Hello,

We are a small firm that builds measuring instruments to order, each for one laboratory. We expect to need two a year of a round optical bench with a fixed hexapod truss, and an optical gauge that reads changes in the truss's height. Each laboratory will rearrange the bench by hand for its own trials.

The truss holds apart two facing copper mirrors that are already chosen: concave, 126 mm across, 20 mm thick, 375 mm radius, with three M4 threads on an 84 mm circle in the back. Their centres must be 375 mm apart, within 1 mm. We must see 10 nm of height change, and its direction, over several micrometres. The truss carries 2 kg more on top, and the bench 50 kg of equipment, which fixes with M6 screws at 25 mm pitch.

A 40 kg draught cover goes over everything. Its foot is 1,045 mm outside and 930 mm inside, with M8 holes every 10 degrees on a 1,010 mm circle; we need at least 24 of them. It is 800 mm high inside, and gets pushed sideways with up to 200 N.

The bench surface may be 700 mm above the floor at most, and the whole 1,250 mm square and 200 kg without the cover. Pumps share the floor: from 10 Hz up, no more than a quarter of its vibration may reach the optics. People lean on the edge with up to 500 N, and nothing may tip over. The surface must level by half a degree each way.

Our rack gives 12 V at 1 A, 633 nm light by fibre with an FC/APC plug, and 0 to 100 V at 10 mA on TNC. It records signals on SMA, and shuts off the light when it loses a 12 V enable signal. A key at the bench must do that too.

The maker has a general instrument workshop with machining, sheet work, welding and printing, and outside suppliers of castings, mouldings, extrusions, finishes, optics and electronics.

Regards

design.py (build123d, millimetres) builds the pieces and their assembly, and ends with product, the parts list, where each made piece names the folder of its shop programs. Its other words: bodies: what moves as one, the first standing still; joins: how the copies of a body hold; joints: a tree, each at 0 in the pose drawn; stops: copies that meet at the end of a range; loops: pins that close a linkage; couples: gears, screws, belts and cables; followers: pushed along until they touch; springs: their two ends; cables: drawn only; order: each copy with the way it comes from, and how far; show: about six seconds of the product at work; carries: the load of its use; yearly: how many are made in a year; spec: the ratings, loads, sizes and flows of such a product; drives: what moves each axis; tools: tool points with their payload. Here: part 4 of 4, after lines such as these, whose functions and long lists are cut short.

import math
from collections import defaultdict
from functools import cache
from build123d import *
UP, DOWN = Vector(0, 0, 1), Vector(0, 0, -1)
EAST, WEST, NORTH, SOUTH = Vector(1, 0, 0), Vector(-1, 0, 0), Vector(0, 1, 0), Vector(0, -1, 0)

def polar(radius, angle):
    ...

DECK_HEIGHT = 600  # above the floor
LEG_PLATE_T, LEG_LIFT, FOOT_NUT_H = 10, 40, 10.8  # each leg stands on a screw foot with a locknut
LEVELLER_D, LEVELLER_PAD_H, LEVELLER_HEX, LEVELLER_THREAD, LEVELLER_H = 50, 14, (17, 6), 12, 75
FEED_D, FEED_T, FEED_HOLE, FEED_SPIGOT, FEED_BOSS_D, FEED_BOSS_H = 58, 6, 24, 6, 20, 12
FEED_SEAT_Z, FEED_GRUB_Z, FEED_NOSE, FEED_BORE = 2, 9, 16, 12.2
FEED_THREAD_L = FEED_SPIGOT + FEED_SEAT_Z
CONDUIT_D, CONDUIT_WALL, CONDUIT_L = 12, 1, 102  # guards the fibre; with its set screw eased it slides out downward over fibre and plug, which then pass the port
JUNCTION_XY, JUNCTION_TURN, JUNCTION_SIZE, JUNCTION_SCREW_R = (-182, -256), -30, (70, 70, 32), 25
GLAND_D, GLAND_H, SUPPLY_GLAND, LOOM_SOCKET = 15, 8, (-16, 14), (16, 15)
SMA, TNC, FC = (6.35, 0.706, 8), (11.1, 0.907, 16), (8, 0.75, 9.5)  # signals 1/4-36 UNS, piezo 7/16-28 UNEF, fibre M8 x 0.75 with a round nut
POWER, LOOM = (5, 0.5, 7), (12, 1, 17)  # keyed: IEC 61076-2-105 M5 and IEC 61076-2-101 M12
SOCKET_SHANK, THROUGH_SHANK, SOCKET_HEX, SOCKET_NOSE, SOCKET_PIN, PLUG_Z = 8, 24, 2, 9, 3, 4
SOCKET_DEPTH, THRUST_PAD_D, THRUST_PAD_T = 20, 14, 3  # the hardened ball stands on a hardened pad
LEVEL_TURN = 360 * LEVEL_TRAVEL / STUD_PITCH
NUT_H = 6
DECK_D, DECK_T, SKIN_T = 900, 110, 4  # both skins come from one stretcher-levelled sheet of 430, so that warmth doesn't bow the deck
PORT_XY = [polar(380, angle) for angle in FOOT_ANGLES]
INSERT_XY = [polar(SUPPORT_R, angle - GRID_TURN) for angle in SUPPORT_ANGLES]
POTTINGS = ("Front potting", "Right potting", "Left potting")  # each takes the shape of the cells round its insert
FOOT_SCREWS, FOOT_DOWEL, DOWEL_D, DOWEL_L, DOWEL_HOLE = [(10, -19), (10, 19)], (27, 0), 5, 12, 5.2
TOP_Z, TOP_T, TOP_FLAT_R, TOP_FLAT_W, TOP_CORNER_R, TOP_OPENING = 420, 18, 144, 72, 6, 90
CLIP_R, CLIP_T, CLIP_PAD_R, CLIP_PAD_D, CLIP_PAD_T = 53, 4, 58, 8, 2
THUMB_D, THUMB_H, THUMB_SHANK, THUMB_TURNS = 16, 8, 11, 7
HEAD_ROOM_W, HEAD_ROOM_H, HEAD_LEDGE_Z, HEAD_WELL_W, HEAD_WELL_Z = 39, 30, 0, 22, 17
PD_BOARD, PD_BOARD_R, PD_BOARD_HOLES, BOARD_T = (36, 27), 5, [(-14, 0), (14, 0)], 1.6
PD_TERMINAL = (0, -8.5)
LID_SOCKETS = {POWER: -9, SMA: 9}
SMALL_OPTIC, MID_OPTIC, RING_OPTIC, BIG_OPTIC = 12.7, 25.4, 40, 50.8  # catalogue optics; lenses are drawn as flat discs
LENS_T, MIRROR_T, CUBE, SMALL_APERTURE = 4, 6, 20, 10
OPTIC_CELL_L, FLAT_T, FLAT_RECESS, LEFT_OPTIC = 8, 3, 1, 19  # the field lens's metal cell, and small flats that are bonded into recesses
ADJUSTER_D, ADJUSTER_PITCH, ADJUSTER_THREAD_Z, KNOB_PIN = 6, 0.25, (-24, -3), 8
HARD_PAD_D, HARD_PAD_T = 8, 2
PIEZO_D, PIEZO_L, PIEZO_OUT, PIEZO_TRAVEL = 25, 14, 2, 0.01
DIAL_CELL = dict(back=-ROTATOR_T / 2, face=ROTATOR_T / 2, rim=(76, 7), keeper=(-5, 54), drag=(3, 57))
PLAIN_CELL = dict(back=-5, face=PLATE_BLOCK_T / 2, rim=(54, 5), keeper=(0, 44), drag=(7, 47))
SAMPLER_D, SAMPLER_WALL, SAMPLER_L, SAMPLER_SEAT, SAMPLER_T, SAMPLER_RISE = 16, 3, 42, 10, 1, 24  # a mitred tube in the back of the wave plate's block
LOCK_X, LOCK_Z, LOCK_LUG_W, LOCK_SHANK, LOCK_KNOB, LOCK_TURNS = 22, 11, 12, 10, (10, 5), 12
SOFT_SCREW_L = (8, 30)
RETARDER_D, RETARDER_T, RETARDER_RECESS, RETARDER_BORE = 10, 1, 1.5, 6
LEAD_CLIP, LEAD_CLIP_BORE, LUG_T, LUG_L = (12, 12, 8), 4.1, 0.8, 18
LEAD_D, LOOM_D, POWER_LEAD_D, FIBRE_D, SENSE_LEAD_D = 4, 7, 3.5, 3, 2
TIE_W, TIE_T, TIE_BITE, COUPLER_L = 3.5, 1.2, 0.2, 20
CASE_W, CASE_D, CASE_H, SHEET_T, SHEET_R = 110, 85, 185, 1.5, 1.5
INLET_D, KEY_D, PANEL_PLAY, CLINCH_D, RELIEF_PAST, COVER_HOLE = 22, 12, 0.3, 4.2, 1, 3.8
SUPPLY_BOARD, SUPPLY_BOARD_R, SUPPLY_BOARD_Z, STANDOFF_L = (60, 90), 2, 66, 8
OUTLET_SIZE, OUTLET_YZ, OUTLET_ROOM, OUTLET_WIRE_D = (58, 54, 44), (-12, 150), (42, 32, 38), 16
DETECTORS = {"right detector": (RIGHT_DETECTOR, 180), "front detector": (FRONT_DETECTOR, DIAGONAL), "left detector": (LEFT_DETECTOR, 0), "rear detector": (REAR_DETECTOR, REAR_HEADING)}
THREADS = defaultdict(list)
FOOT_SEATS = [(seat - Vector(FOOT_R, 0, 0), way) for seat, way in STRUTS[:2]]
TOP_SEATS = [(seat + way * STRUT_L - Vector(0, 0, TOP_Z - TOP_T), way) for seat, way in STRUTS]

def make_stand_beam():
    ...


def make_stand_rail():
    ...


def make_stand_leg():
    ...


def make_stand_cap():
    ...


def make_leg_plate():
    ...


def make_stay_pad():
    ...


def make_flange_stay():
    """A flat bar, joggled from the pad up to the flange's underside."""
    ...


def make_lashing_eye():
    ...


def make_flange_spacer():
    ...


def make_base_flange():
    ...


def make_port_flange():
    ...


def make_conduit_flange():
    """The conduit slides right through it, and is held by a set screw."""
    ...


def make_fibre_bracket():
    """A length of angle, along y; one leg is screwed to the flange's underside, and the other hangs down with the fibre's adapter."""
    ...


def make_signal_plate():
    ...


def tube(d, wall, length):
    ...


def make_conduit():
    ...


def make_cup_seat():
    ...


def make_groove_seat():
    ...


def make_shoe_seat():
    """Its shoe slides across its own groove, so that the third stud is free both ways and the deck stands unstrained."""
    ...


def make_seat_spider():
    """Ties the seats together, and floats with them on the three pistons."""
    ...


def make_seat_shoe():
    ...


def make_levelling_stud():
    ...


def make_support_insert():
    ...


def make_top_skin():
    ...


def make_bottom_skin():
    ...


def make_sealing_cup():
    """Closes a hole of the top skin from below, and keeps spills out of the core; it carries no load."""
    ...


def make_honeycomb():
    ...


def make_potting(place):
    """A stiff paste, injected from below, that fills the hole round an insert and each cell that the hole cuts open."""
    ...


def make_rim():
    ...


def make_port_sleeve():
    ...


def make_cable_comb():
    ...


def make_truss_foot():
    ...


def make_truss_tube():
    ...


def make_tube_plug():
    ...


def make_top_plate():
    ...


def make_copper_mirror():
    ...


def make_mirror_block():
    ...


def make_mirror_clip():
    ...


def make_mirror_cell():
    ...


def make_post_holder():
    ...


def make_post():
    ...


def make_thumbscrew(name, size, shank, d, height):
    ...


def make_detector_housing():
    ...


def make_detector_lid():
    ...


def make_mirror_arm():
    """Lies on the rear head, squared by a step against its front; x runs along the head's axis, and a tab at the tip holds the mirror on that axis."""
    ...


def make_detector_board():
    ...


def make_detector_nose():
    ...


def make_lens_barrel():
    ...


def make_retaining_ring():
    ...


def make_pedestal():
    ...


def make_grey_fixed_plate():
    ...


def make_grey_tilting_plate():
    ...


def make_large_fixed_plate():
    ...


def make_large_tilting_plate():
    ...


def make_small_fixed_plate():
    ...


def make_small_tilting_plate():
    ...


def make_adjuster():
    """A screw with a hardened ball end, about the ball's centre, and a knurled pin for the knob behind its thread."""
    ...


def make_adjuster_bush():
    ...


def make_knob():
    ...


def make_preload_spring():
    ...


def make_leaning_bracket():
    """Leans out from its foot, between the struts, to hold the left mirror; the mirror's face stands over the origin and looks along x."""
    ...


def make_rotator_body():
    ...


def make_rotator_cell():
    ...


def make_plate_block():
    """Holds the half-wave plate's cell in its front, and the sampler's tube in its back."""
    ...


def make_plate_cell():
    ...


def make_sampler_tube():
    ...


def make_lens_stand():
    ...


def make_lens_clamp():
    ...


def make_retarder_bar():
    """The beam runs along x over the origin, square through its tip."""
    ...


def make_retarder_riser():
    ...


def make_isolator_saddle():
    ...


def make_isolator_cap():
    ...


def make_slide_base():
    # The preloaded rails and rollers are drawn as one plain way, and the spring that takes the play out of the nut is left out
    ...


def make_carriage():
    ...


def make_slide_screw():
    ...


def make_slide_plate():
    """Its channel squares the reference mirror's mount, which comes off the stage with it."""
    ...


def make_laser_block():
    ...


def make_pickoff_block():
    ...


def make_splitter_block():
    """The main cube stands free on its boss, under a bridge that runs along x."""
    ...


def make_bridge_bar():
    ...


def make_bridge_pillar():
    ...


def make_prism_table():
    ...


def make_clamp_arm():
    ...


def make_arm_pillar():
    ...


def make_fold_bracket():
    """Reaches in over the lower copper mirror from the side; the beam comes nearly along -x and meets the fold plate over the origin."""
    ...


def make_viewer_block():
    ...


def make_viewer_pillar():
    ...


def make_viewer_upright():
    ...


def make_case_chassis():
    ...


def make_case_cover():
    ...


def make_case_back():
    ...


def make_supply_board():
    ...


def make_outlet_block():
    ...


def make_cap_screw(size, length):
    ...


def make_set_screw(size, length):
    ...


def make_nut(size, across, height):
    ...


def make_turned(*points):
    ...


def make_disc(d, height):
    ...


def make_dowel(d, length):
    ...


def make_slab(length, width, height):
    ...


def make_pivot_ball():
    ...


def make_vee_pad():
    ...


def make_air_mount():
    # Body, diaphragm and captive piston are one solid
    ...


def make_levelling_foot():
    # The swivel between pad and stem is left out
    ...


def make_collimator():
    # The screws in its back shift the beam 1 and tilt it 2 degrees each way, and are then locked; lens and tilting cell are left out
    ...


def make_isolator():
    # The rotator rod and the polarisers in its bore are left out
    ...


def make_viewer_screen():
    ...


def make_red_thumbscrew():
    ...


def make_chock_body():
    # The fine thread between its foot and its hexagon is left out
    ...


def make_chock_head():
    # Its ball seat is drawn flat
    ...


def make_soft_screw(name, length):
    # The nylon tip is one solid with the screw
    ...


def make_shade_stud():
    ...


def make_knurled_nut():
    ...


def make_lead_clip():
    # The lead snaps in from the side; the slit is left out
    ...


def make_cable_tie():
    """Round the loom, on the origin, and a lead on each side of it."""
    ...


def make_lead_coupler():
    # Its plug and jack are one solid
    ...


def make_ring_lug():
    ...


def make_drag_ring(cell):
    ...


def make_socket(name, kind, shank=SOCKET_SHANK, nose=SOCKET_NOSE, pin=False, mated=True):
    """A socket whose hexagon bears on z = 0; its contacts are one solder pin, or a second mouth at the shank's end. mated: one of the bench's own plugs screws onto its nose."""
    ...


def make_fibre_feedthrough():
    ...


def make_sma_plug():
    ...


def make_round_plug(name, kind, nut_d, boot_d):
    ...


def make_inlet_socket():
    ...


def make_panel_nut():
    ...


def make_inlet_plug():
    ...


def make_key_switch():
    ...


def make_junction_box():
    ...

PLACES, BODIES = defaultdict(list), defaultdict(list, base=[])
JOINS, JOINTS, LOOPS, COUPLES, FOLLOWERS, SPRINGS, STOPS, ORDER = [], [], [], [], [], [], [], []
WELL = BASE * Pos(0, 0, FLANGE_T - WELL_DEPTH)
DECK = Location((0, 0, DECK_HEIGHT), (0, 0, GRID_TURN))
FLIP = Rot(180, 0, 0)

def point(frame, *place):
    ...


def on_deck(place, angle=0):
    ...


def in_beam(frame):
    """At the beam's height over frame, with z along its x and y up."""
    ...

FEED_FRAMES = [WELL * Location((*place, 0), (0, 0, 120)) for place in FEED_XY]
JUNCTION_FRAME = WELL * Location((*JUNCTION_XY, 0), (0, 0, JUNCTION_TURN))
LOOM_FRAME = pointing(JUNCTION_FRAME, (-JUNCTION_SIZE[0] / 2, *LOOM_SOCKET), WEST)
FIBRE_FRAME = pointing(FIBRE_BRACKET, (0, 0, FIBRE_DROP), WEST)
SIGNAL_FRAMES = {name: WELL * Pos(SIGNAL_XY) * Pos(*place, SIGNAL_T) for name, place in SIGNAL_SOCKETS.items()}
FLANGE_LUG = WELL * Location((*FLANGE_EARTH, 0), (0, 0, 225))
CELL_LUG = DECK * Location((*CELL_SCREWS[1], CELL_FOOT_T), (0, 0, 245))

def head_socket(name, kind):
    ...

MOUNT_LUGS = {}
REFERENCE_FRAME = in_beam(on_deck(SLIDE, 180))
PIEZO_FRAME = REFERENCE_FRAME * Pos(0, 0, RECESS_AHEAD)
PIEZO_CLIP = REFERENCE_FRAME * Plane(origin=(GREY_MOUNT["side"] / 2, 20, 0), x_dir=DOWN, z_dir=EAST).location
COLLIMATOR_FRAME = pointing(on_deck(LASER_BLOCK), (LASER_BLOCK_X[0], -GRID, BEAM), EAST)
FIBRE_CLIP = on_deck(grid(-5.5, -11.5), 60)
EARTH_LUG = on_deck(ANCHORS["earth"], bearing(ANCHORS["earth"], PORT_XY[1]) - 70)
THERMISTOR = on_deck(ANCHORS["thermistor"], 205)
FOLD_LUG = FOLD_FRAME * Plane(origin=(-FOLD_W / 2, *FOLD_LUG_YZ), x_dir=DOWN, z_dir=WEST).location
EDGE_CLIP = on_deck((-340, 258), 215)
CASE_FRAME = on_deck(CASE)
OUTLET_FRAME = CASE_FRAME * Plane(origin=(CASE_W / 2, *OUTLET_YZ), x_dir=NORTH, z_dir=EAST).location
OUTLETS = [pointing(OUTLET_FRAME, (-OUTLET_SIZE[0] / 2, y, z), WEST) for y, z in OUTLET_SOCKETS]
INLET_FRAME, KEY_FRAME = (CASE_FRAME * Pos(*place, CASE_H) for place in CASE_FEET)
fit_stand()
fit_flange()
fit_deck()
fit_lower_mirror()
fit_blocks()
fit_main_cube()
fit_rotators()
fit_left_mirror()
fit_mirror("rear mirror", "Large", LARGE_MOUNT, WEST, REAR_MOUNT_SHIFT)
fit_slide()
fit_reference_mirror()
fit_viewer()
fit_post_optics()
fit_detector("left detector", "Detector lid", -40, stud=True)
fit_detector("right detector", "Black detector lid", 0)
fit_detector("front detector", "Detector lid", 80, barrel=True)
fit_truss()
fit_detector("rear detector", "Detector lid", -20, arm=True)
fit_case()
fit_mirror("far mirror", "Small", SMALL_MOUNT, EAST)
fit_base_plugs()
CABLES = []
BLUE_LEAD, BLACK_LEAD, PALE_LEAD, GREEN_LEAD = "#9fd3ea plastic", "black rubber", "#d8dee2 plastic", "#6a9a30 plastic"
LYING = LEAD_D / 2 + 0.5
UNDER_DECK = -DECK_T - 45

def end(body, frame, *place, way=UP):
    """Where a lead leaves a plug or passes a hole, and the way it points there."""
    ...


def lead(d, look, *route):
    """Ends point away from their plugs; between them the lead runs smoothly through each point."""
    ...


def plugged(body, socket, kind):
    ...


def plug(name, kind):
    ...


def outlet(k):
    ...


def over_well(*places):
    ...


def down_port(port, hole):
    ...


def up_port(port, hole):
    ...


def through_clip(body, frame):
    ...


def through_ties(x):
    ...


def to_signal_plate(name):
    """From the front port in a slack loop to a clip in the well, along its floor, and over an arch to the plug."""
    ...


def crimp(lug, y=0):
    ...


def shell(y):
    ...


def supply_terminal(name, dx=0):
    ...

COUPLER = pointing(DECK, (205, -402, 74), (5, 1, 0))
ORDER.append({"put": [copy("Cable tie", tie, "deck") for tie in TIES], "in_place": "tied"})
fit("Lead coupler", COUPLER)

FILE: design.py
# The front feedthrough's own lead, the loom that arches from the supply box to the rear port, and the earth lead
lead(6, BLACK_LEAD, *[end("base", FEED_FRAMES[2], 0, 0, z) for z in (FEED_SEAT_Z, FEED_BOSS_H + 2)], *over_well((-14, -400, 42), (-52, -350, 20), (-100, -312, 10)),
     end("base", JUNCTION_FRAME, JUNCTION_SIZE[0] / 2 + GLAND_H, *SUPPLY_GLAND, way=EAST))
lead(LOOM_D, BLACK_LEAD, shell(3), (-150, 317, 277), *through_ties(0), (-28, 366, 70), *down_port(1, 0), (-25, 325, UNDER_DECK),
     *over_well((-190, 60, 30), (-260, -60, 12), (-288, -150, 15)), plugged("base", LOOM_FRAME, LOOM))
lead(3, GREEN_LEAD, crimp(EARTH_LUG), (42, 402, 14), (22, 398, 32), *down_port(1, 2), *over_well((-185, 310, 50), (-150, 345, 8)), end("base", FLANGE_LUG, LUG_L, 0, 2, way=EAST))

# The front string of thermistors: tied to the loom, round the left of the deck and across its front to the deck's own, then on to the mirror cell and the fold bracket
lead(LEAD_D, BLUE_LEAD, shell(-3), (-150, 311, 277), *through_ties((LOOM_D + LEAD_D) / 2), (-74, 330, 80), (-112, 305, 24), (-132, 272, LYING), (-160, 256, LYING), (-200, 252, LYING), (-260, 248, LYING), (-335, 215, LYING),
     (-380, 110, LYING), (-382, 13, LYING), (-358, -50, LYING), (-320, -110, 10), (-258, -180, 26), (-200, -212, 8), (-150, -216, LYING), crimp(THERMISTOR))
lead(SENSE_LEAD_D, BLUE_LEAD, crimp(THERMISTOR, -1), (-106, -194, 5), (-116, -178, LYING), (-106, -120, LYING), (-98, -66, LYING), crimp(CELL_LUG, -1))
lead(SENSE_LEAD_D, BLUE_LEAD, crimp(CELL_LUG, 1), (-76, -46, 11), (-52, -58, 11), (-22, -72, 10), (12, -75, 10), (48, -58, 10), (74, -32, 18), crimp(FOLD_LUG))

# The rear string: tied to the loom, to the far mount, then along the rear of the deck to the rear mount
lead(SENSE_LEAD_D, BLUE_LEAD, shell(7.5), (-150, 321.5, 277), *through_ties(-(LOOM_D + SENSE_LEAD_D) / 2), (-46, 356, 105), (-30, 372, 84), (4, 368, 62), (14, 360, 46), crimp(MOUNT_LUGS["far mirror"], -1))
lead(SENSE_LEAD_D, BLUE_LEAD, crimp(MOUNT_LUGS["far mirror"], 1), (20, 356, 34), (46, 348, 12), (85, 346, LYING), (150, 344, LYING), (190, 348, 16), (212, 337, 42), crimp(MOUNT_LUGS["rear mirror"]))

# The fibre, in bends of 20 or more
lead(FIBRE_D, BLUE_LEAD, plugged("deck", COLLIMATOR_FRAME * FLIP, FC), (-188, -362, 58), (-168, -325, 18), *through_clip("deck", FIBRE_CLIP), (-134, -252, 7), (-175, -228, 8), (-240, -222, 12), (-292, -210, 46), *down_port(2, 0)[:1],
     end("deck", DECK * Pos(PORT_XY[2]), *polar(12, 220), 14 - DECK_T, way=DOWN), *[end("base", FEED_FRAMES[1], 0, 0, z - FEED_SPIGOT, way=DOWN) for z in (CONDUIT_L - 11, 0)], plugged("base", FIBRE_FRAME, FC))

# Detector supplies
lead(POWER_LEAD_D, BLUE_LEAD, outlet(1), (-128, 222, 128), (-158, 216, 98), (-180, 224, 76), (-170, 238, 73), plug("rear detector", POWER))
lead(POWER_LEAD_D, BLUE_LEAD, outlet(0), (-150, 232, 122), (-192, 238, 78), (-215, 238, 30), (-250, 238, 8), (-300, 236, 8), (-360, 170, 15), (-396, 100, 32), (-394, 56, 60), (-374, 45, 74), plug("left detector", POWER))
lead(POWER_LEAD_D, BLACK_LEAD, outlet(2), (-150, 226, 146), (-198, 228, 92), (-228, 250, 36), (-262, 262, LYING), (-300, 272, LYING), *through_clip("deck", EDGE_CLIP), (-380, 197, LYING), (-406, 109, LYING), (-414, 9, 10), (-399, -92, 25), (-357, -176, 45), (-315, -255, 62), (-292, -306, 80),
     plug("front detector", POWER))
lead(POWER_LEAD_D, BLACK_LEAD, outlet(3), (-98, 224, 168), (-68, 252, 172), (-84, 315, 135), (-62, 356, 75), (-28, 366, 46), *down_port(1, 5), (60, 300, UNDER_DECK), (225, 40, UNDER_DECK), (310, -130, UNDER_DECK), *up_port(0, 4),
     (295, -225, 45), (235, -290, 58), (205, -350, 68), (182, -376, 75), plug("right detector", POWER))

# Signals
lead(LEAD_D, BLUE_LEAD, plug("left detector", SMA), (-378, 55, 62), (-376, 20, 46), (-345, -4, 34), (-295, -5, 20), (-256, -40, 8), (-270, -95, 10), (-312, -150, 34), *down_port(2, 3), *to_signal_plate("left detector"))
lead(LEAD_D, BLUE_LEAD, plug("rear detector", SMA), (-184, 250, 62), (-205, 228, 24), (-245, 208, LYING), (-268, 165, LYING), (-245, 112, LYING), (-200, 62, LYING), (-207, 5, LYING), (-257, -54, 14), (-296, -134, 36), *down_port(2, 2), *to_signal_plate("rear detector"))
lead(LEAD_D, BLUE_LEAD, plug("front detector", SMA), (-285, -328, 60), (-313, -296, 38), (-318, -240, 36), *down_port(2, 6), *to_signal_plate("front detector"))
lead(LEAD_D, BLACK_LEAD, plug("right detector", SMA), end("deck", COUPLER, 0, 0, -COUPLER_L / 2, way=DOWN))
lead(LEAD_D, BLACK_LEAD, end("deck", COUPLER, 0, 0, COUPLER_L / 2), (258, -360, 62), (273, -275, 50), (233, -220, 45), (183, -192, 30), (152, -205, 10), (132, -255, LYING), (85, -322, LYING),
     (0, -325, LYING), (-90, -285, LYING), (-190, -236, LYING), (-262, -208, 14), (-296, -196, 32), *down_port(2, 1), *to_signal_plate("right detector"))

# The piezo's screened lead
lead(2.5, PALE_LEAD, end("reference mirror", PIEZO_FRAME, PIEZO_D / 2, 0, PIEZO_L / 2, way=EAST), ("carriage", point(REFERENCE_FRAME, 42, 14, 26), None), *through_clip("carriage", PIEZO_CLIP),
     (356, 96, 92), (360, 50, 74), (348, 0, 57), (342, -81, 45), (336, -150, 38), *down_port(0, 2), (290, -140, UNDER_DECK), *over_well((265, 55, 22)), end("base", WELL, 200, 125, 2, way=(-2, 3, 0)), end("base", WELL, 90, 270, 2, way=(-2, 3, 0)),
     end("base", SIGNAL_FRAMES["piezo"], 10, -30, 62, way=(-1, 3, 0)), plugged("base", SIGNAL_FRAMES["piezo"], TNC))

# Wires inside the detector heads, each with a loop that lets the lid be held aside, and inside the supply box
for name, hole in DETECTORS.items():
    head = in_beam(on_deck(*hole))
    for side, kind in zip((-1, 1), LID_SOCKETS):
        loop = [(name, point(head, side * x, y, z), None) for x, y, z in ((13, 5, -7), (11, 13, -9), (5, 9, -19), (9, -10, -14))]
        lead(1.4, BLACK_LEAD, end(name, head_socket(name, kind), 0, 0, -SOCKET_SHANK - SOCKET_PIN, way=DOWN), *loop, end(name, head * Pos(0, 0, HEAD_LEDGE_Z) * FLIP, PD_TERMINAL[0] + 2 * side, PD_TERMINAL[1], BOARD_T))
lead(3, BLACK_LEAD, end("deck", INLET_FRAME, 2, 3, -16, way=DOWN), supply_terminal("inlet"))
lead(2, BLACK_LEAD, end("deck", KEY_FRAME, 0, 0, -26, way=DOWN), ("deck", point(CASE_FRAME, -10, 5, 118), None), supply_terminal("key"))
for k, (socket, (dx, dy)) in enumerate(zip(OUTLETS, [(x, y) for y in (-3, 3) for x in (-3, 3)])):
    lead(1.8, BLACK_LEAD, supply_terminal("detectors", 5 * k - 7.5), ("deck", point(CASE_FRAME, 18, OUTLET_YZ[0] + dx - 8, 75 + dy), None), ("deck", point(CASE_FRAME, 26, OUTLET_YZ[0] + dx - 8, 130 + dy), None),
         end("deck", OUTLET_FRAME, dx + 3, dy, -SHEET_T), end("deck", socket, 0, 0, -SOCKET_SHANK - SOCKET_PIN, way=DOWN))


def copies(name, shape):
    return [place * shape for place in PLACES[name]]


if __name__ == "__main__":
    assembly = Compound(children=[
        *copies("Stand beam", make_stand_beam()),  # Stand beam
        *copies("Stand rail", make_stand_rail()),  # Stand rail
        *copies("Stand leg", make_stand_leg()),  # Stand leg
        *copies("Stand cap", make_stand_cap()),  # Stand cap
        *copies("Leg plate", make_leg_plate()),  # Leg plate
        *copies("Stay pad", make_stay_pad()),  # Stay pad
        *copies("Flange stay", make_flange_stay()),  # Flange stay
        *copies("Lashing eye", make_lashing_eye()),  # Lashing eye

        *copies("Flange spacer", make_flange_spacer()),  # Flange spacer
        *copies("Chock body", make_chock_body()),  # Chock body
        *copies("Chock head", make_chock_head()),  # Chock head
        *copies("Base flange", make_base_flange()),  # Base flange
        *copies("Port flange", make_port_flange()),  # Port flange
        *copies("Conduit flange", make_conduit_flange()),  # Conduit flange
        *copies("Fibre bracket", make_fibre_bracket()),  # Fibre bracket
        *copies("Signal plate", make_signal_plate()),  # Signal plate
        *copies("Conduit", make_conduit()),  # Conduit
        *copies("Cup seat", make_cup_seat()),  # Cup seat
        *copies("Groove seat", make_groove_seat()),  # Groove seat
        *copies("Shoe seat", make_shoe_seat()),  # Shoe seat
        *copies("Seat spider", make_seat_spider()),  # Seat spider
        *copies("Seat shoe", make_seat_shoe()),  # Seat shoe
        *copies("Levelling stud", make_levelling_stud()),  # Levelling stud
        *copies("Support insert", make_support_insert()),  # Support insert
        *copies("Top skin", make_top_skin()),  # Top skin
        *copies("Bottom skin", make_bottom_skin()),  # Bottom skin
        *copies("Rim", make_rim()),  # Rim
        *copies("Port sleeve", make_port_sleeve()),  # Port sleeve
        *copies("Cable comb", make_cable_comb()),  # Cable comb
        *copies("Truss foot", make_truss_foot()),  # Truss foot
        *copies("Truss tube", make_truss_tube()),  # Truss tube
        *copies("Tube plug", make_tube_plug()),  # Tube plug
        *copies("Top plate", make_top_plate()),  # Top plate
        *copies("Copper mirror", make_copper_mirror()),  # Copper mirror
        *copies("Mirror block", make_mirror_block()),  # Mirror block
        *copies("Mirror clip", make_mirror_clip()),  # Mirror clip
        *copies("Mirror cell", make_mirror_cell()),  # Mirror cell
        *copies("Post holder", make_post_holder()),  # Post holder
        *copies("Post", make_post()),  # Post
        *copies("Thumbscrew", make_thumbscrew("Thumbscrew", 6, THUMB_SHANK, THUMB_D, THUMB_H)),  # Thumbscrew
        *copies("Red thumbscrew", make_red_thumbscrew()),  # Red thumbscrew
        *copies("Detector housing", make_detector_housing()),  # Detector housing
        *copies("Detector lid", make_detector_lid()),  # Detector lid
        *copies("Black detector lid", make_detector_lid()),  # Black detector lid
        *copies("Detector board", make_detector_board()),  # Detector board
        *copies("Detector nose", make_detector_nose()),  # Detector nose
        *copies("Lens barrel", make_lens_barrel()),  # Lens barrel
        *copies("Mirror arm", make_mirror_arm()),  # Mirror arm
        *copies("Retaining ring", make_retaining_ring()),  # Retaining ring
        *copies("Pedestal", make_pedestal()),  # Pedestal
        *copies("Black pedestal", make_pedestal()),  # Black pedestal
        *copies("Large fixed plate", make_large_fixed_plate()),  # Large fixed plate
        *copies("Large tilting plate", make_large_tilting_plate()),  # Large tilting plate
        *copies("Grey fixed plate", make_grey_fixed_plate()),  # Grey fixed plate
        *copies("Grey tilting plate", make_grey_tilting_plate()),  # Grey tilting plate
        *copies("Small fixed plate", make_small_fixed_plate()),  # Small fixed plate
        *copies("Small tilting plate", make_small_tilting_plate()),  # Small tilting plate
        *copies("Adjuster", make_adjuster()),  # Adjuster
        *copies("Adjuster bush", make_adjuster_bush()),  # Adjuster bush
        *copies("Knob", make_knob()),  # Knob
        *copies("Black knob", make_knob()),  # Black knob
        *copies("Preload spring", make_preload_spring()),  # Preload spring
        *copies("Rotator body", make_rotator_body()),  # Rotator body
        *copies("Rotator cell", make_rotator_cell()),  # Rotator cell
        *copies("Plate block", make_plate_block()),  # Plate block
        *copies("Plate cell", make_plate_cell()),  # Plate cell
        *copies("Sampler tube", make_sampler_tube()),  # Sampler tube
        *copies("Leaning bracket", make_leaning_bracket()),  # Leaning bracket
        *copies("Lens stand", make_lens_stand()),  # Lens stand
        *copies("Lens clamp", make_lens_clamp()),  # Lens clamp
        *copies("Retarder riser", make_retarder_riser()),  # Retarder riser
        *copies("Retarder bar", make_retarder_bar()),  # Retarder bar
        *copies("Isolator saddle", make_isolator_saddle()),  # Isolator saddle
        *copies("Isolator cap", make_isolator_cap()),  # Isolator cap
        *copies("Slide base", make_slide_base()),  # Slide base
        *copies("Carriage", make_carriage()),  # Carriage
        *copies("Slide screw", make_slide_screw()),  # Slide screw
        *copies("Slide lock", make_thumbscrew("Slide lock", 4, LOCK_SHANK, *LOCK_KNOB)),  # Slide lock
        *copies("Slide plate", make_slide_plate()),  # Slide plate
        *copies("Laser block", make_laser_block()),  # Laser block
        *copies("Pickoff block", make_pickoff_block()),  # Pickoff block
        *copies("Splitter block", make_splitter_block()),  # Splitter block
        *copies("Bridge bar", make_bridge_bar()),  # Bridge bar
        *copies("Bridge pillar", make_bridge_pillar()),  # Bridge pillar
        *copies("Prism table", make_prism_table()),  # Prism table
        *copies("Clamp arm", make_clamp_arm()),  # Clamp arm
        *copies("Black clamp arm", make_clamp_arm()),  # Black clamp arm
        *copies("Arm pillar", make_arm_pillar()),  # Arm pillar
        *copies("Black arm pillar", make_arm_pillar()),  # Black arm pillar
        *copies("Fold bracket", make_fold_bracket()),  # Fold bracket
        *copies("Viewer block", make_viewer_block()),  # Viewer block
        *copies("Viewer pillar", make_viewer_pillar()),  # Viewer pillar
        *copies("Viewer upright", make_viewer_upright()),  # Viewer upright
        *copies("Case chassis", make_case_chassis()),  # Case chassis
        *copies("Case cover", make_case_cover()),  # Case cover
        *copies("Case back", make_case_back()),  # Case back
        *copies("Supply board", make_supply_board()),  # Supply board
        *copies("Outlet block", make_outlet_block()),  # Outlet block
        *copies("Honeycomb core", make_honeycomb()),  # Honeycomb core
        *copies("Front potting", make_potting(INSERT_XY[0])),  # Front potting
        *copies("Right potting", make_potting(INSERT_XY[1])),  # Right potting
        *copies("Left potting", make_potting(INSERT_XY[2])),  # Left potting
        *copies("Sealing cup", make_sealing_cup()),  # Sealing cup
        *copies("Levelling foot", make_levelling_foot()),  # Levelling foot
        *copies("Foot nut", make_nut(LEVELLER_THREAD, 18, FOOT_NUT_H)),  # Foot nut
        *copies("Junction box", make_junction_box()),  # Junction box
        *copies("Feedthrough", make_socket("Feedthrough", LOOM, FEED_THREAD_L, FEED_NOSE, mated=False)),  # Feedthrough
        *copies("Blanking plug", make_socket("Blanking plug", LOOM, FEED_SPIGOT + FEED_BOSS_H, SOCKET_HEX, mated=False)),  # Blanking plug
        *copies("Fibre feedthrough", make_fibre_feedthrough()),  # Fibre feedthrough
        *copies("Locknut", make_nut(12, 18, NUT_H)),  # Locknut
        *copies("Dowel", make_dowel(DOWEL_D, DOWEL_L)),  # Dowel
        *copies("Clip pad", make_turned((0, -CLIP_PAD_T), (CLIP_PAD_D - 1, -CLIP_PAD_T), (CLIP_PAD_D, 0), (0, 0))),  # Clip pad
        *copies("Pivot ball", make_pivot_ball()),  # Pivot ball
        *copies("Drag ring", make_drag_ring(DIAL_CELL)),  # Drag ring
        *copies("Small drag ring", make_drag_ring(PLAIN_CELL)),  # Small drag ring
        *copies("Air mount", make_air_mount()),  # Air mount
        *copies("Thrust pad", make_disc(THRUST_PAD_D, THRUST_PAD_T)),  # Thrust pad
        *copies("Vee pad", make_vee_pad()),  # Vee pad
        *copies("Short soft screw", make_soft_screw("Short soft screw", SOFT_SCREW_L[0])),  # Short soft screw
        *copies("Long soft screw", make_soft_screw("Long soft screw", SOFT_SCREW_L[1])),  # Long soft screw
        *copies("Shade stud", make_shade_stud()),  # Shade stud
        *copies("Knurled nut", make_knurled_nut()),  # Knurled nut
        *copies("Lead clip", make_lead_clip()),  # Lead clip
        *copies("Earth lug", make_ring_lug()),  # Earth lug
        *copies("Thermistor", make_ring_lug()),  # Thermistor
        *copies("Cable tie", make_cable_tie()),  # Cable tie
        *copies("Lead coupler", make_lead_coupler()),  # Lead coupler
        *copies("Isolator", make_isolator()),  # Isolator
        *copies("Fold plate", make_disc(SMALL_OPTIC, FLAT_T)),  # Fold plate
        *copies("Sampler plate", make_disc(MID_OPTIC, SAMPLER_T)),  # Sampler plate
        *copies("Arm mirror", make_disc(SMALL_OPTIC, FLAT_T)),  # Arm mirror
        *copies("Left mirror", make_disc(LEFT_OPTIC, FLAT_T)),  # Left mirror
        *copies("Hard pad", make_disc(HARD_PAD_D, HARD_PAD_T)),  # Hard pad
        *copies("Small mirror", make_disc(MID_OPTIC, MIRROR_T)),  # Small mirror
        *copies("Large mirror", make_disc(BIG_OPTIC, MIRROR_T)),  # Large mirror
        *copies("Small lens", make_disc(SMALL_OPTIC, LENS_T)),  # Small lens
        *copies("Field lens", make_disc(SMALL_OPTIC, OPTIC_CELL_L)),  # Field lens
        *copies("Mid lens", make_disc(MID_OPTIC, LENS_T)),  # Mid lens
        *copies("Barrel lens", make_disc(RING_OPTIC, LENS_T)),  # Barrel lens
        *copies("Quarter-wave mirror", make_disc(RING_OPTIC, LENS_T)),  # Quarter-wave mirror
        *copies("Half-wave plate", make_disc(RING_OPTIC, LENS_T)),  # Half-wave plate
        *copies("Splitter cube", make_slab(CUBE, CUBE, CUBE)),  # Splitter cube
        *copies("Polarising cube", make_slab(CUBE, CUBE, CUBE)),  # Polarising cube
        *copies("Eighth-wave plate", make_disc(RETARDER_D, RETARDER_T)),  # Eighth-wave plate
        *copies("Viewer screen", make_viewer_screen()),  # Viewer screen
        *copies("Collimator", make_collimator()),  # Collimator
        *copies("Piezo case", make_disc(PIEZO_D, PIEZO_L)),  # Piezo case
        *copies("Piezo output", make_disc(PIEZO_D - 5, PIEZO_OUT)),  # Piezo output
        *copies("SMA socket", make_socket("SMA socket", SMA, pin=True)),  # SMA socket
        *copies("SMA feedthrough", make_socket("SMA feedthrough", SMA, THROUGH_SHANK)),  # SMA feedthrough
        *copies("SMA plug", make_sma_plug()),  # SMA plug
        *copies("TNC feedthrough", make_socket("TNC feedthrough", TNC, THROUGH_SHANK)),  # TNC feedthrough
        *copies("TNC plug", make_round_plug("TNC plug", TNC, 14.5, 5)),  # TNC plug
        *copies("Power socket", make_socket("Power socket", POWER, pin=True)),  # Power socket
        *copies("Power plug", make_round_plug("Power plug", POWER, 7, 5)),  # Power plug
        *copies("Loom socket", make_socket("Loom socket", LOOM)),  # Loom socket
        *copies("Loom plug", make_round_plug("Loom plug", LOOM, 15, 10)),  # Loom plug
        *copies("Fibre plug", make_round_plug("Fibre plug", FC, FC[2], 4)),  # Fibre plug
        *copies("Inlet socket", make_inlet_socket()),  # Inlet socket
        *copies("Inlet nut", make_panel_nut()),  # Inlet nut
        *copies("Inlet plug", make_inlet_plug()),  # Inlet plug
        *copies("Key switch", make_key_switch()),  # Key switch
        *copies("Clinch nut", make_turned((3, -0.9), (CLINCH_D, -0.9), (CLINCH_D, 0), (6.3, 0), (6.3, 1.5), (3, 1.5))),  # Clinch nut
        *copies("Standoff", tube(CLINCH_D, 0.6, STANDOFF_L)),  # Standoff
        *copies("Screw M3x6", make_cap_screw(3, 6)),  # Screw M3x6
        *copies("Screw M3x12", make_cap_screw(3, 12)),  # Screw M3x12
        *copies("Screw M3x35", make_cap_screw(3, 35)),  # Screw M3x35
        *copies("Screw M4x10", make_cap_screw(4, 10)),  # Screw M4x10
        *copies("Screw M4x12", make_cap_screw(4, 12)),  # Screw M4x12
        *copies("Screw M4x16", make_cap_screw(4, 16)),  # Screw M4x16
        *copies("Screw M4x20", make_cap_screw(4, 20)),  # Screw M4x20
        *copies("Screw M4x25", make_cap_screw(4, 25)),  # Screw M4x25
        *copies("Screw M4x40", make_cap_screw(4, 40)),  # Screw M4x40
        *copies("Screw M5x12", make_cap_screw(5, 12)),  # Screw M5x12
        *copies("Screw M5x16", make_cap_screw(5, 16)),  # Screw M5x16
        *copies("Screw M5x20", make_cap_screw(5, 20)),  # Screw M5x20
        *copies("Screw M5x50", make_cap_screw(5, 50)),  # Screw M5x50
        *copies("Screw M6x10", make_cap_screw(6, 10)),  # Screw M6x10
        *copies("Screw M6x12", make_cap_screw(6, 12)),  # Screw M6x12
        *copies("Screw M6x16", make_cap_screw(6, 16)),  # Screw M6x16
        *copies("Screw M6x25", make_cap_screw(6, 25)),  # Screw M6x25
        *copies("Screw M6x40", make_cap_screw(6, 40)),  # Screw M6x40
        *copies("Screw M6x60", make_cap_screw(6, 60)),  # Screw M6x60
        *copies("Screw M10x25", make_cap_screw(10, 25)),  # Screw M10x25
        *copies("Screw M10x90", make_cap_screw(10, 90)),  # Screw M10x90
        *copies("Set screw M3x4", make_set_screw(3, 4)),  # Set screw M3x4
        *copies("Set screw M4x12", make_set_screw(4, 12)),  # Set screw M4x12
        *copies("Set screw M4x20", make_set_screw(4, 20)),  # Set screw M4x20
        *copies("Set screw M6x16", make_set_screw(6, 16)),  # Set screw M6x16
    ])

ALUMINIUM, SHEET_ALUMINIUM, STEEL, BRONZE = "aluminium 6061-T6", "aluminium 5052-H32", "mild steel S235", "phosphor bronze"
STAINLESS, TURNING_STAINLESS, HARD_STAINLESS, SKIN_STEEL = "stainless steel 304", "stainless steel 303", "stainless steel 420", "stainless steel 430"
BRIGHT, SATIN, BLACK, GREY, CASE_GREY, YELLOW = "aluminium", "stainless steel", "black anodised", "grey anodised", "#b4bfc8 paint", "#f5a623 paint"


def made(name, material, look, shape=None):
    return name, {"folder": (shape or name).lower().replace(" ", "_"), "material": material, "finish": look, "threads": THREADS[shape or name]}


def bought(name, catalogue, material=None, look=None, grams=None):
    return name, {"bought": catalogue, **({"material": material, "finish": look, "grams": grams, "threads": THREADS[name]} if material else {})}


CHOCK = "levelling chock 76 x 70 with a ball seat, 4 each way, 50 kN, for an M10 through bolt"
STAGE = "lead screw stage 65 x 65 on preloaded crossed rollers, 13 travel, 0.5 a turn, 5 N m, straight to 0.1 mrad"
SHOW_SETTINGS = {"front detector": (18, -45), "rear detector": (12, 35)}  # lift and swivel
ON_POSTS = [one["name"] for one in JOINTS if one["type"] == "turn-slide"]
LOCKNUTS = [one["name"] for one in JOINTS if one["name"].startswith("locknut")]
TILT_SCREWS = [one["name"] for one in JOINTS if one.get("pitch") == ADJUSTER_PITCH]

product = {
    "name": "Round optical bench with a fixed hexapod truss",
    "yearly": 2,
    "pieces": dict([
        made("Stand beam", STEEL, YELLOW),
        made("Stand rail", STEEL, YELLOW),
        made("Stand leg", STEEL, YELLOW),
        made("Stand cap", STEEL, YELLOW),
        made("Leg plate", STEEL, YELLOW),
        made("Stay pad", STEEL, YELLOW),
        made("Flange stay", STEEL, YELLOW),
        made("Lashing eye", STEEL, YELLOW),
        made("Flange spacer", ALUMINIUM, YELLOW),
        made("Base flange", ALUMINIUM, BRIGHT),
        made("Port flange", TURNING_STAINLESS, SATIN),
        made("Conduit flange", TURNING_STAINLESS, SATIN),
        made("Fibre bracket", ALUMINIUM, BRIGHT),
        made("Signal plate", ALUMINIUM, BRIGHT),
        made("Conduit", STAINLESS, SATIN),
        made("Cup seat", ALUMINIUM, BLACK),
        made("Groove seat", ALUMINIUM, BLACK),
        made("Shoe seat", ALUMINIUM, BLACK),
        made("Seat spider", ALUMINIUM, BRIGHT),
        made("Seat shoe", BRONZE, "bronze"),
        made("Levelling stud", HARD_STAINLESS, SATIN),
        made("Support insert", BRONZE, "bronze"),
        made("Top skin", SKIN_STEEL, SATIN),
        made("Bottom skin", SKIN_STEEL, SATIN),
        made("Rim", SKIN_STEEL, SATIN),
        made("Port sleeve", ALUMINIUM, BRIGHT),
        made("Cable comb", "ABS", "black plastic"),
        made("Truss foot", ALUMINIUM, BRIGHT),
        made("Truss tube", STAINLESS, SATIN),
        made("Tube plug", TURNING_STAINLESS, SATIN),
        made("Top plate", ALUMINIUM, BRIGHT),
        made("Mirror block", ALUMINIUM, BRIGHT),
        made("Mirror clip", ALUMINIUM, BRIGHT),
        made("Mirror cell", ALUMINIUM, BRIGHT),
        made("Detector housing", ALUMINIUM, BLACK),
        made("Detector lid", ALUMINIUM, BRIGHT),
        made("Black detector lid", ALUMINIUM, BLACK, "Detector lid"),
        made("Detector board", "FR4", "green plastic"),
        made("Detector nose", ALUMINIUM, BRIGHT),
        made("Lens barrel", ALUMINIUM, BLACK),
        made("Mirror arm", ALUMINIUM, BRIGHT),
        made("Pedestal", ALUMINIUM, BRIGHT),
        made("Black pedestal", ALUMINIUM, BLACK, "Pedestal"),
        made("Large fixed plate", ALUMINIUM, BLACK),
        made("Large tilting plate", ALUMINIUM, BLACK),
        made("Grey fixed plate", ALUMINIUM, GREY),
        made("Grey tilting plate", ALUMINIUM, GREY),
        made("Small fixed plate", ALUMINIUM, BLACK),
        made("Small tilting plate", ALUMINIUM, BLACK),
        made("Preload spring", STAINLESS, SATIN),
        made("Rotator body", ALUMINIUM, BLACK),
        made("Rotator cell", "brass C360", "black paint"),
        made("Plate block", ALUMINIUM, BLACK),
        made("Plate cell", "brass C360", "black paint"),
        made("Sampler tube", ALUMINIUM, BLACK),
        made("Leaning bracket", ALUMINIUM, BRIGHT),
        made("Lens stand", ALUMINIUM, BRIGHT),
        made("Lens clamp", ALUMINIUM, BLACK),
        made("Retarder riser", ALUMINIUM, BLACK),
        made("Retarder bar", ALUMINIUM, BRIGHT),
        made("Isolator saddle", ALUMINIUM, BLACK),
        made("Isolator cap", ALUMINIUM, BLACK),
        made("Slide plate", ALUMINIUM, GREY),
        made("Laser block", ALUMINIUM, BRIGHT),
        made("Pickoff block", ALUMINIUM, BRIGHT),
        made("Splitter block", ALUMINIUM, BRIGHT),
        made("Bridge bar", ALUMINIUM, BRIGHT),
        made("Bridge pillar", ALUMINIUM, BRIGHT),
        made("Prism table", ALUMINIUM, BLACK),
        made("Clamp arm", ALUMINIUM, BRIGHT),
        made("Black clamp arm", ALUMINIUM, BLACK, "Clamp arm"),
        made("Arm pillar", ALUMINIUM, BRIGHT),
        made("Black arm pillar", ALUMINIUM, BLACK, "Arm pillar"),
        made("Fold bracket", ALUMINIUM, BLACK),
        made("Viewer block", ALUMINIUM, BRIGHT),
        made("Viewer pillar", ALUMINIUM, BRIGHT),
        made("Viewer upright", ALUMINIUM, BRIGHT),
        made("Case chassis", SHEET_ALUMINIUM, CASE_GREY),
        made("Case cover", SHEET_ALUMINIUM, CASE_GREY),
        made("Case back", SHEET_ALUMINIUM, CASE_GREY),
        made("Supply board", "FR4", "green plastic"),
        made("Outlet block", ALUMINIUM, BLACK),
        bought("Honeycomb core", "steel honeycomb core at the grid's pitch of 25, 0.3 foil, 24 clear between walls, 266 kg/m3, cut to shape with its holes, and ground to height", "galvanised steel DX51D", "zinc steel", 16500),
        *[bought(name, "light, slow-curing epoxy potting paste for honeycomb inserts, 0.7 g/ml", "resin", "white plastic", grams) for name, grams in zip(POTTINGS, (155, 135, 95))],
        bought("Sealing cup", "nylon sealing cup 10 x 12, flange 18", "PA6", "white plastic", 0.6),
        bought("Levelling foot", "swivel levelling foot 50, stem M12 x 55, 5 kN", STEEL, "zinc steel", 190),
        bought("Foot nut", "ISO4032 M12"),
        bought("Chock body", CHOCK, STEEL, "chrome", 1000),
        bought("Chock head", CHOCK, STEEL, "#6c7076 paint", 480),
        bought("Copper mirror", "concave copper mirror 126 x 20, radius 375, diamond-turned to a tenth of a wave, with a clear protective coat", "copper", "copper", 2030),
        bought("Post holder", "post holder for 12.7 posts, 25 x 45, M6 base", ALUMINIUM, BLACK, 46),
        bought("Post", "optical post 12.7 x 40, M4", TURNING_STAINLESS, SATIN, 39),
        bought("Thumbscrew", "knurled thumbscrew M6 x 11", STAINLESS, BLACK, 14),
        bought("Red thumbscrew", "knurled thumbscrew M4 x 25 with a tall red head, 12 x 17", STAINLESS, "#d8362c paint", 6),
        bought("Retaining ring", "optic retaining ring M42 x 1", ALUMINIUM, BLACK, 4),
        bought("Adjuster", "lapped fine adjuster M6 x 0.25 with a hardened ball end", HARD_STAINLESS, SATIN, 6.5),
        bought("Adjuster bush", "lapped adjuster bush M6 x 0.25, 9 x 12", BRONZE, "bronze", 4.5),
        bought("Knob", "adjuster knob 16 x 18", "brass C360", "brass", 24),
        bought("Black knob", "adjuster knob 16 x 18, black", ALUMINIUM, BLACK, 8),
        bought("Slide base", STAGE, STAINLESS, GREY, 500),
        bought("Carriage", STAGE, STAINLESS, GREY, 240),
        bought("Slide screw", STAGE, STAINLESS, SATIN, 26),
        bought("Slide lock", "knurled thumbscrew M4 x 10", STAINLESS, SATIN, 4),
        bought("Junction box", "die-cast junction box 70 x 70 x 32 with a cable gland and terminals", ALUMINIUM, "black paint", 180),
        bought("Feedthrough", "keyed panel plug M12 x 1, 12 poles, 30 V 1.5 A, with a 6 mm lead of 12 x 0.14 mm2", STAINLESS, SATIN, 22),
        bought("Blanking plug", "blanking plug M12 x 1", STAINLESS, SATIN, 20),
        bought("Fibre feedthrough", "FC/APC bulkhead adapter, narrow key, M12 x 1", STAINLESS, SATIN, 22),
        bought("Locknut", "ISO4035 M12x1"),
        bought("Dowel", "ISO2338 5x12"),
        bought("Clip pad", "FOOT 8x2"),
        bought("Pivot ball", "BALL 8"),
        bought("Drag ring", "ORING 57x1.8"),
        bought("Small drag ring", "ORING 47x1.8"),
        bought("Air mount", "damped air mount 70 x 60, 3 Hz, 1 kN at 6 bar, captive piston with 3 kN stops 3 each way, valve, M10 both ends", ALUMINIUM, "black paint", 320),
        bought("Thrust pad", "hardened and ground thrust pad 14 x 3", "bearing steel 100Cr6", SATIN, 3.6),
        bought("Vee pad", "hardened and ground V-groove pad 8 x 3.5", "bearing steel 100Cr6", SATIN, 1),
        bought("Short soft screw", "nylon-tipped set screw M4 x 8", STAINLESS, SATIN, 0.6),
        bought("Long soft screw", "nylon-tipped set screw M4 x 30", STAINLESS, SATIN, 2.4),
        bought("Shade stud", "threaded stud DIN 976 M6 x 65", STEEL, "blackened steel", 12),
        bought("Knurled nut", "knurled nut DIN 466 M6", "brass C360", "brass", 24),
        bought("Lead clip", "self-adhesive cable clip 12 x 12 for 4 mm", "PA6", "white plastic", 1),
        bought("Earth lug", "crimp ring terminal M6, 1.5 mm2", "copper", "tin", 1.5),
        bought("Thermistor", "precision thermistor 10 kilohm in a ring lug M6, reads to 0.01 K", "copper", "tin", 2),
        bought("Cable tie", "cable tie 3.5 wide", "PA6", "white plastic", 0.2),
        bought("Lead coupler", "SMA in-line plug and jack", "brass C360", "brass", 6),
        bought("Isolator", "Faraday isolator 633 nm, aperture 5, 22 x 52", STAINLESS, BLACK, 110),
        bought("Fold plate", "plate beam splitter 12.7 x 3, reflects 90%", "glass", "chrome", 1),
        bought("Sampler plate", "plate beam splitter 25.4 x 1, reflects 10% of either polarisation", "glass", "clear", 1.3),
        bought("Arm mirror", "front-surface mirror 12.7 x 3", "glass", "chrome", 1),
        bought("Left mirror", "front-surface mirror 19 x 3", "glass", "chrome", 2),
        bought("Hard pad", "sapphire contact pad 8 x 2", "glass", "clear", 0.4),
        bought("Small mirror", "front-surface mirror 25.4 x 6", "glass", "chrome", 7),
        bought("Large mirror", "front-surface mirror 50.8 x 6", "glass", "chrome", 28),
        bought("Small lens", "lens 12.7, focal length 30", "glass", "clear", 1.2),
        bought("Field lens", "lens in a metal cell 12.7 x 8, focal length 750", "glass", "clear", 2.5),
        bought("Mid lens", "lens 25.4, focal length 40", "glass", "clear", 5),
        bought("Barrel lens", "lens 40, focal length 120", "glass", "clear", 12),
        bought("Quarter-wave mirror", "quarter-wave plate 633 nm, 40 x 4, with a mirror coat on its back", "glass", "#5c6b78 plastic", 12),
        bought("Half-wave plate", "half-wave plate 633 nm, 40 x 4", "glass", "#9db4c8 plastic", 12),
        bought("Splitter cube", "non-polarising beam splitter cube 20, 50/50", "glass", "clear", 20),
        bought("Polarising cube", "wire-grid polarising beam splitter cube 20, for up to 25 degrees off square", "glass", "clear", 20),
        bought("Eighth-wave plate", "eighth-wave plate 633 nm, 10 x 1, axis marked", "glass", "clear", 0.2),
        bought("Viewer screen", "dark rear-projection screen glass 3 thick, cut to 67.6 x 51.6", "glass", "#34454f plastic", 26),
        bought("Collimator", "fibre collimator 633 nm, beam 2, FC/APC, 25 x 36, with locking tilt and shift screws", STAINLESS, SATIN, 90),
        bought("Piezo case", "cased piezo ring actuator 100 V, 10 um stroke, with a coaxial lead", STAINLESS, SATIN, 40),
        bought("Piezo output", "cased piezo ring actuator 100 V, 10 um stroke, with a coaxial lead", STAINLESS, SATIN, 5),
        bought("SMA socket", "SMA bulkhead socket", "brass C360", "brass", 4),
        bought("SMA feedthrough", "SMA bulkhead adapter, jack to jack", "brass C360", "brass", 7),
        bought("SMA plug", "SMA crimp plug", "brass C360", "brass", 4),
        bought("TNC feedthrough", "TNC bulkhead adapter, jack to jack, 500 V", "brass C360", "nickel", 20),
        bought("TNC plug", "TNC crimp plug, 500 V", "brass C360", "nickel", 14),
        bought("Power socket", "keyed panel connector M5 x 0.5, 3 poles, 60 V 1 A", "brass C360", "nickel", 2),
        bought("Power plug", "keyed cable connector M5 x 0.5, 3 poles, 60 V 1 A", "brass C360", "nickel", 3),
        bought("Loom socket", "keyed panel socket M12 x 1, 12 poles, 30 V 1.5 A", "brass C360", "nickel", 14),
        bought("Loom plug", "keyed cable plug M12 x 1, 12 poles, 30 V 1.5 A", "brass C360", "nickel", 25),
        bought("Fibre plug", "FC/APC plug, narrow key, of a polarisation-maintaining patch cord", "brass C360", "nickel", 6),
        bought("Inlet socket", "keyed round socket, 12 poles, M22 x 1 with two flats 20 across, 5 A", ALUMINIUM, SATIN, 35),
        bought("Inlet nut", "panel nut M22 x 1", ALUMINIUM, SATIN, 3),
        bought("Inlet plug", "keyed round plug, 12 poles, with angled shell and cable clamp, 5 A", ALUMINIUM, "#4a4a3c paint", 70),
        bought("Key switch", "key switch M12 x 1 with two flats 10.5 across, 24 V 2 A", "zinc", "#5a4a28 paint", 20),
        bought("Clinch nut", "CLINCH M3"),
        bought("Standoff", "STANDOFF M3x8"),
        *[(name, {"bought": "ISO4762 " + name.split()[-1], "finish": SATIN}) for name in PLACES if name.startswith("Screw")],
        *[(name, {"bought": "ISO4026 " + name.split()[-1]}) for name in PLACES if name.startswith("Set screw")],
    ]),
    "bodies": dict(BODIES),
    "joins": JOINS,
    "joints": JOINTS,
    "loops": LOOPS,
    "couples": COUPLES,
    "followers": FOLLOWERS,
    "springs": SPRINGS,
    "stops": STOPS,

    # The rack's cables plug in under the flange. Front feedthrough, junction box and loom have twelve cores: 12 V, 0 V, earth, the interlock pair, enable, five thermistors and their common return.
    # 12 V, 1 A from the rack: loom, inlet socket, supply board (250 mA fuse, interlock loop, key switch).
    # 12 V, 5 mA each behind the key: a 50 mA resettable fuse for each of four outlets, and a lead with keyed plugs from each to a detector board.
    # Enable, 12 V 5 mA from behind the key: without it the rack shuts the laser's shutter, cuts the piezo's amplifier and drains the piezo through 1 kilohm.
    # 0 to 100 V, 10 mA from that amplifier: its own TNC feedthrough, pale coaxial lead, piezo. The earthed screen encloses the live core, and ends on the piezo's case.
    # Signals, 0 to 0.6 V: each detector board, its coaxial lead, the front port, and its own SMA feedthrough in the signal plate.
    # Thermistors, 20 uA each from the rack: two blue strings join six cores of the loom in the inlet plug; each lug takes its own core and the return, and the rest run on.
    # Light: fibre feedthrough on its bracket under the flange, conduit, front port, collimator.
    # The green lead bonds the deck to the flange beside the signal plate, where all screens meet. No axis has a motor, brake or encoder.
    "cables": CABLES,
    "order": ORDER,
    # The piezo is the only powered axis; all others are set by hand. 10 mA into its 2 uF gives 0.5 mm a second
    "drives": [{"joint": "scan", "by": ["Piezo case-1", "Piezo output-1"], "rated": 200, "peak": 1000, "speed": 0.5}],
    "tools": [{"on": "Top plate-1", "at": [0, 0, DECK_HEIGHT + TOP_Z], "payload_kg": 2}],
    "carries": [{"on": ["Top skin-1"], "newtons": 490}, {"on": ["Top plate-1"], "newtons": 20}],
    "spec": {"grams": 160000, "volts": 12, "watts": 1},
    "show": [
        {"move": {name: LEVEL_TURN for name in LOCKNUTS}, "seconds": 0.4},
        {"move": {"level 1": 1440, "level 2": 1440, "level 3": -1440}, "seconds": 0.8},
        {"move": {"level 1": 0, "level 2": 0, "level 3": 0}, "seconds": 0.6},
        {"move": {**{name: 0 for name in LOCKNUTS}, **{f"{name} lock": 180 for name in ON_POSTS}}, "seconds": 0.4},
        {"move": {f"{name}.{part}": value for name in ON_POSTS for part, value in zip(("slide", "turn"), SHOW_SETTINGS.get(name, (18, 35)))}, "seconds": 1},
        {"move": {f"{name}.{part}": 0 for name in ON_POSTS for part in ("slide", "turn")}, "seconds": 0.8},
        {"move": {**{f"{name} lock": 0 for name in ON_POSTS}, **{name: 1400 for name in TILT_SCREWS}, "cat's eye": 90, "wave plate": -90, "path lock": 180}, "seconds": 1},
        {"move": {**{name: 0 for name in TILT_SCREWS}, "path screw": 4320, "cat's eye": 180, "wave plate": -180}, "seconds": 1},
        {"move": {"path screw": -4320}, "seconds": 1, "steady": True},
        {"move": {"path lock": 0, "scan": PIEZO_TRAVEL}, "seconds": 0.4},
    ],
}
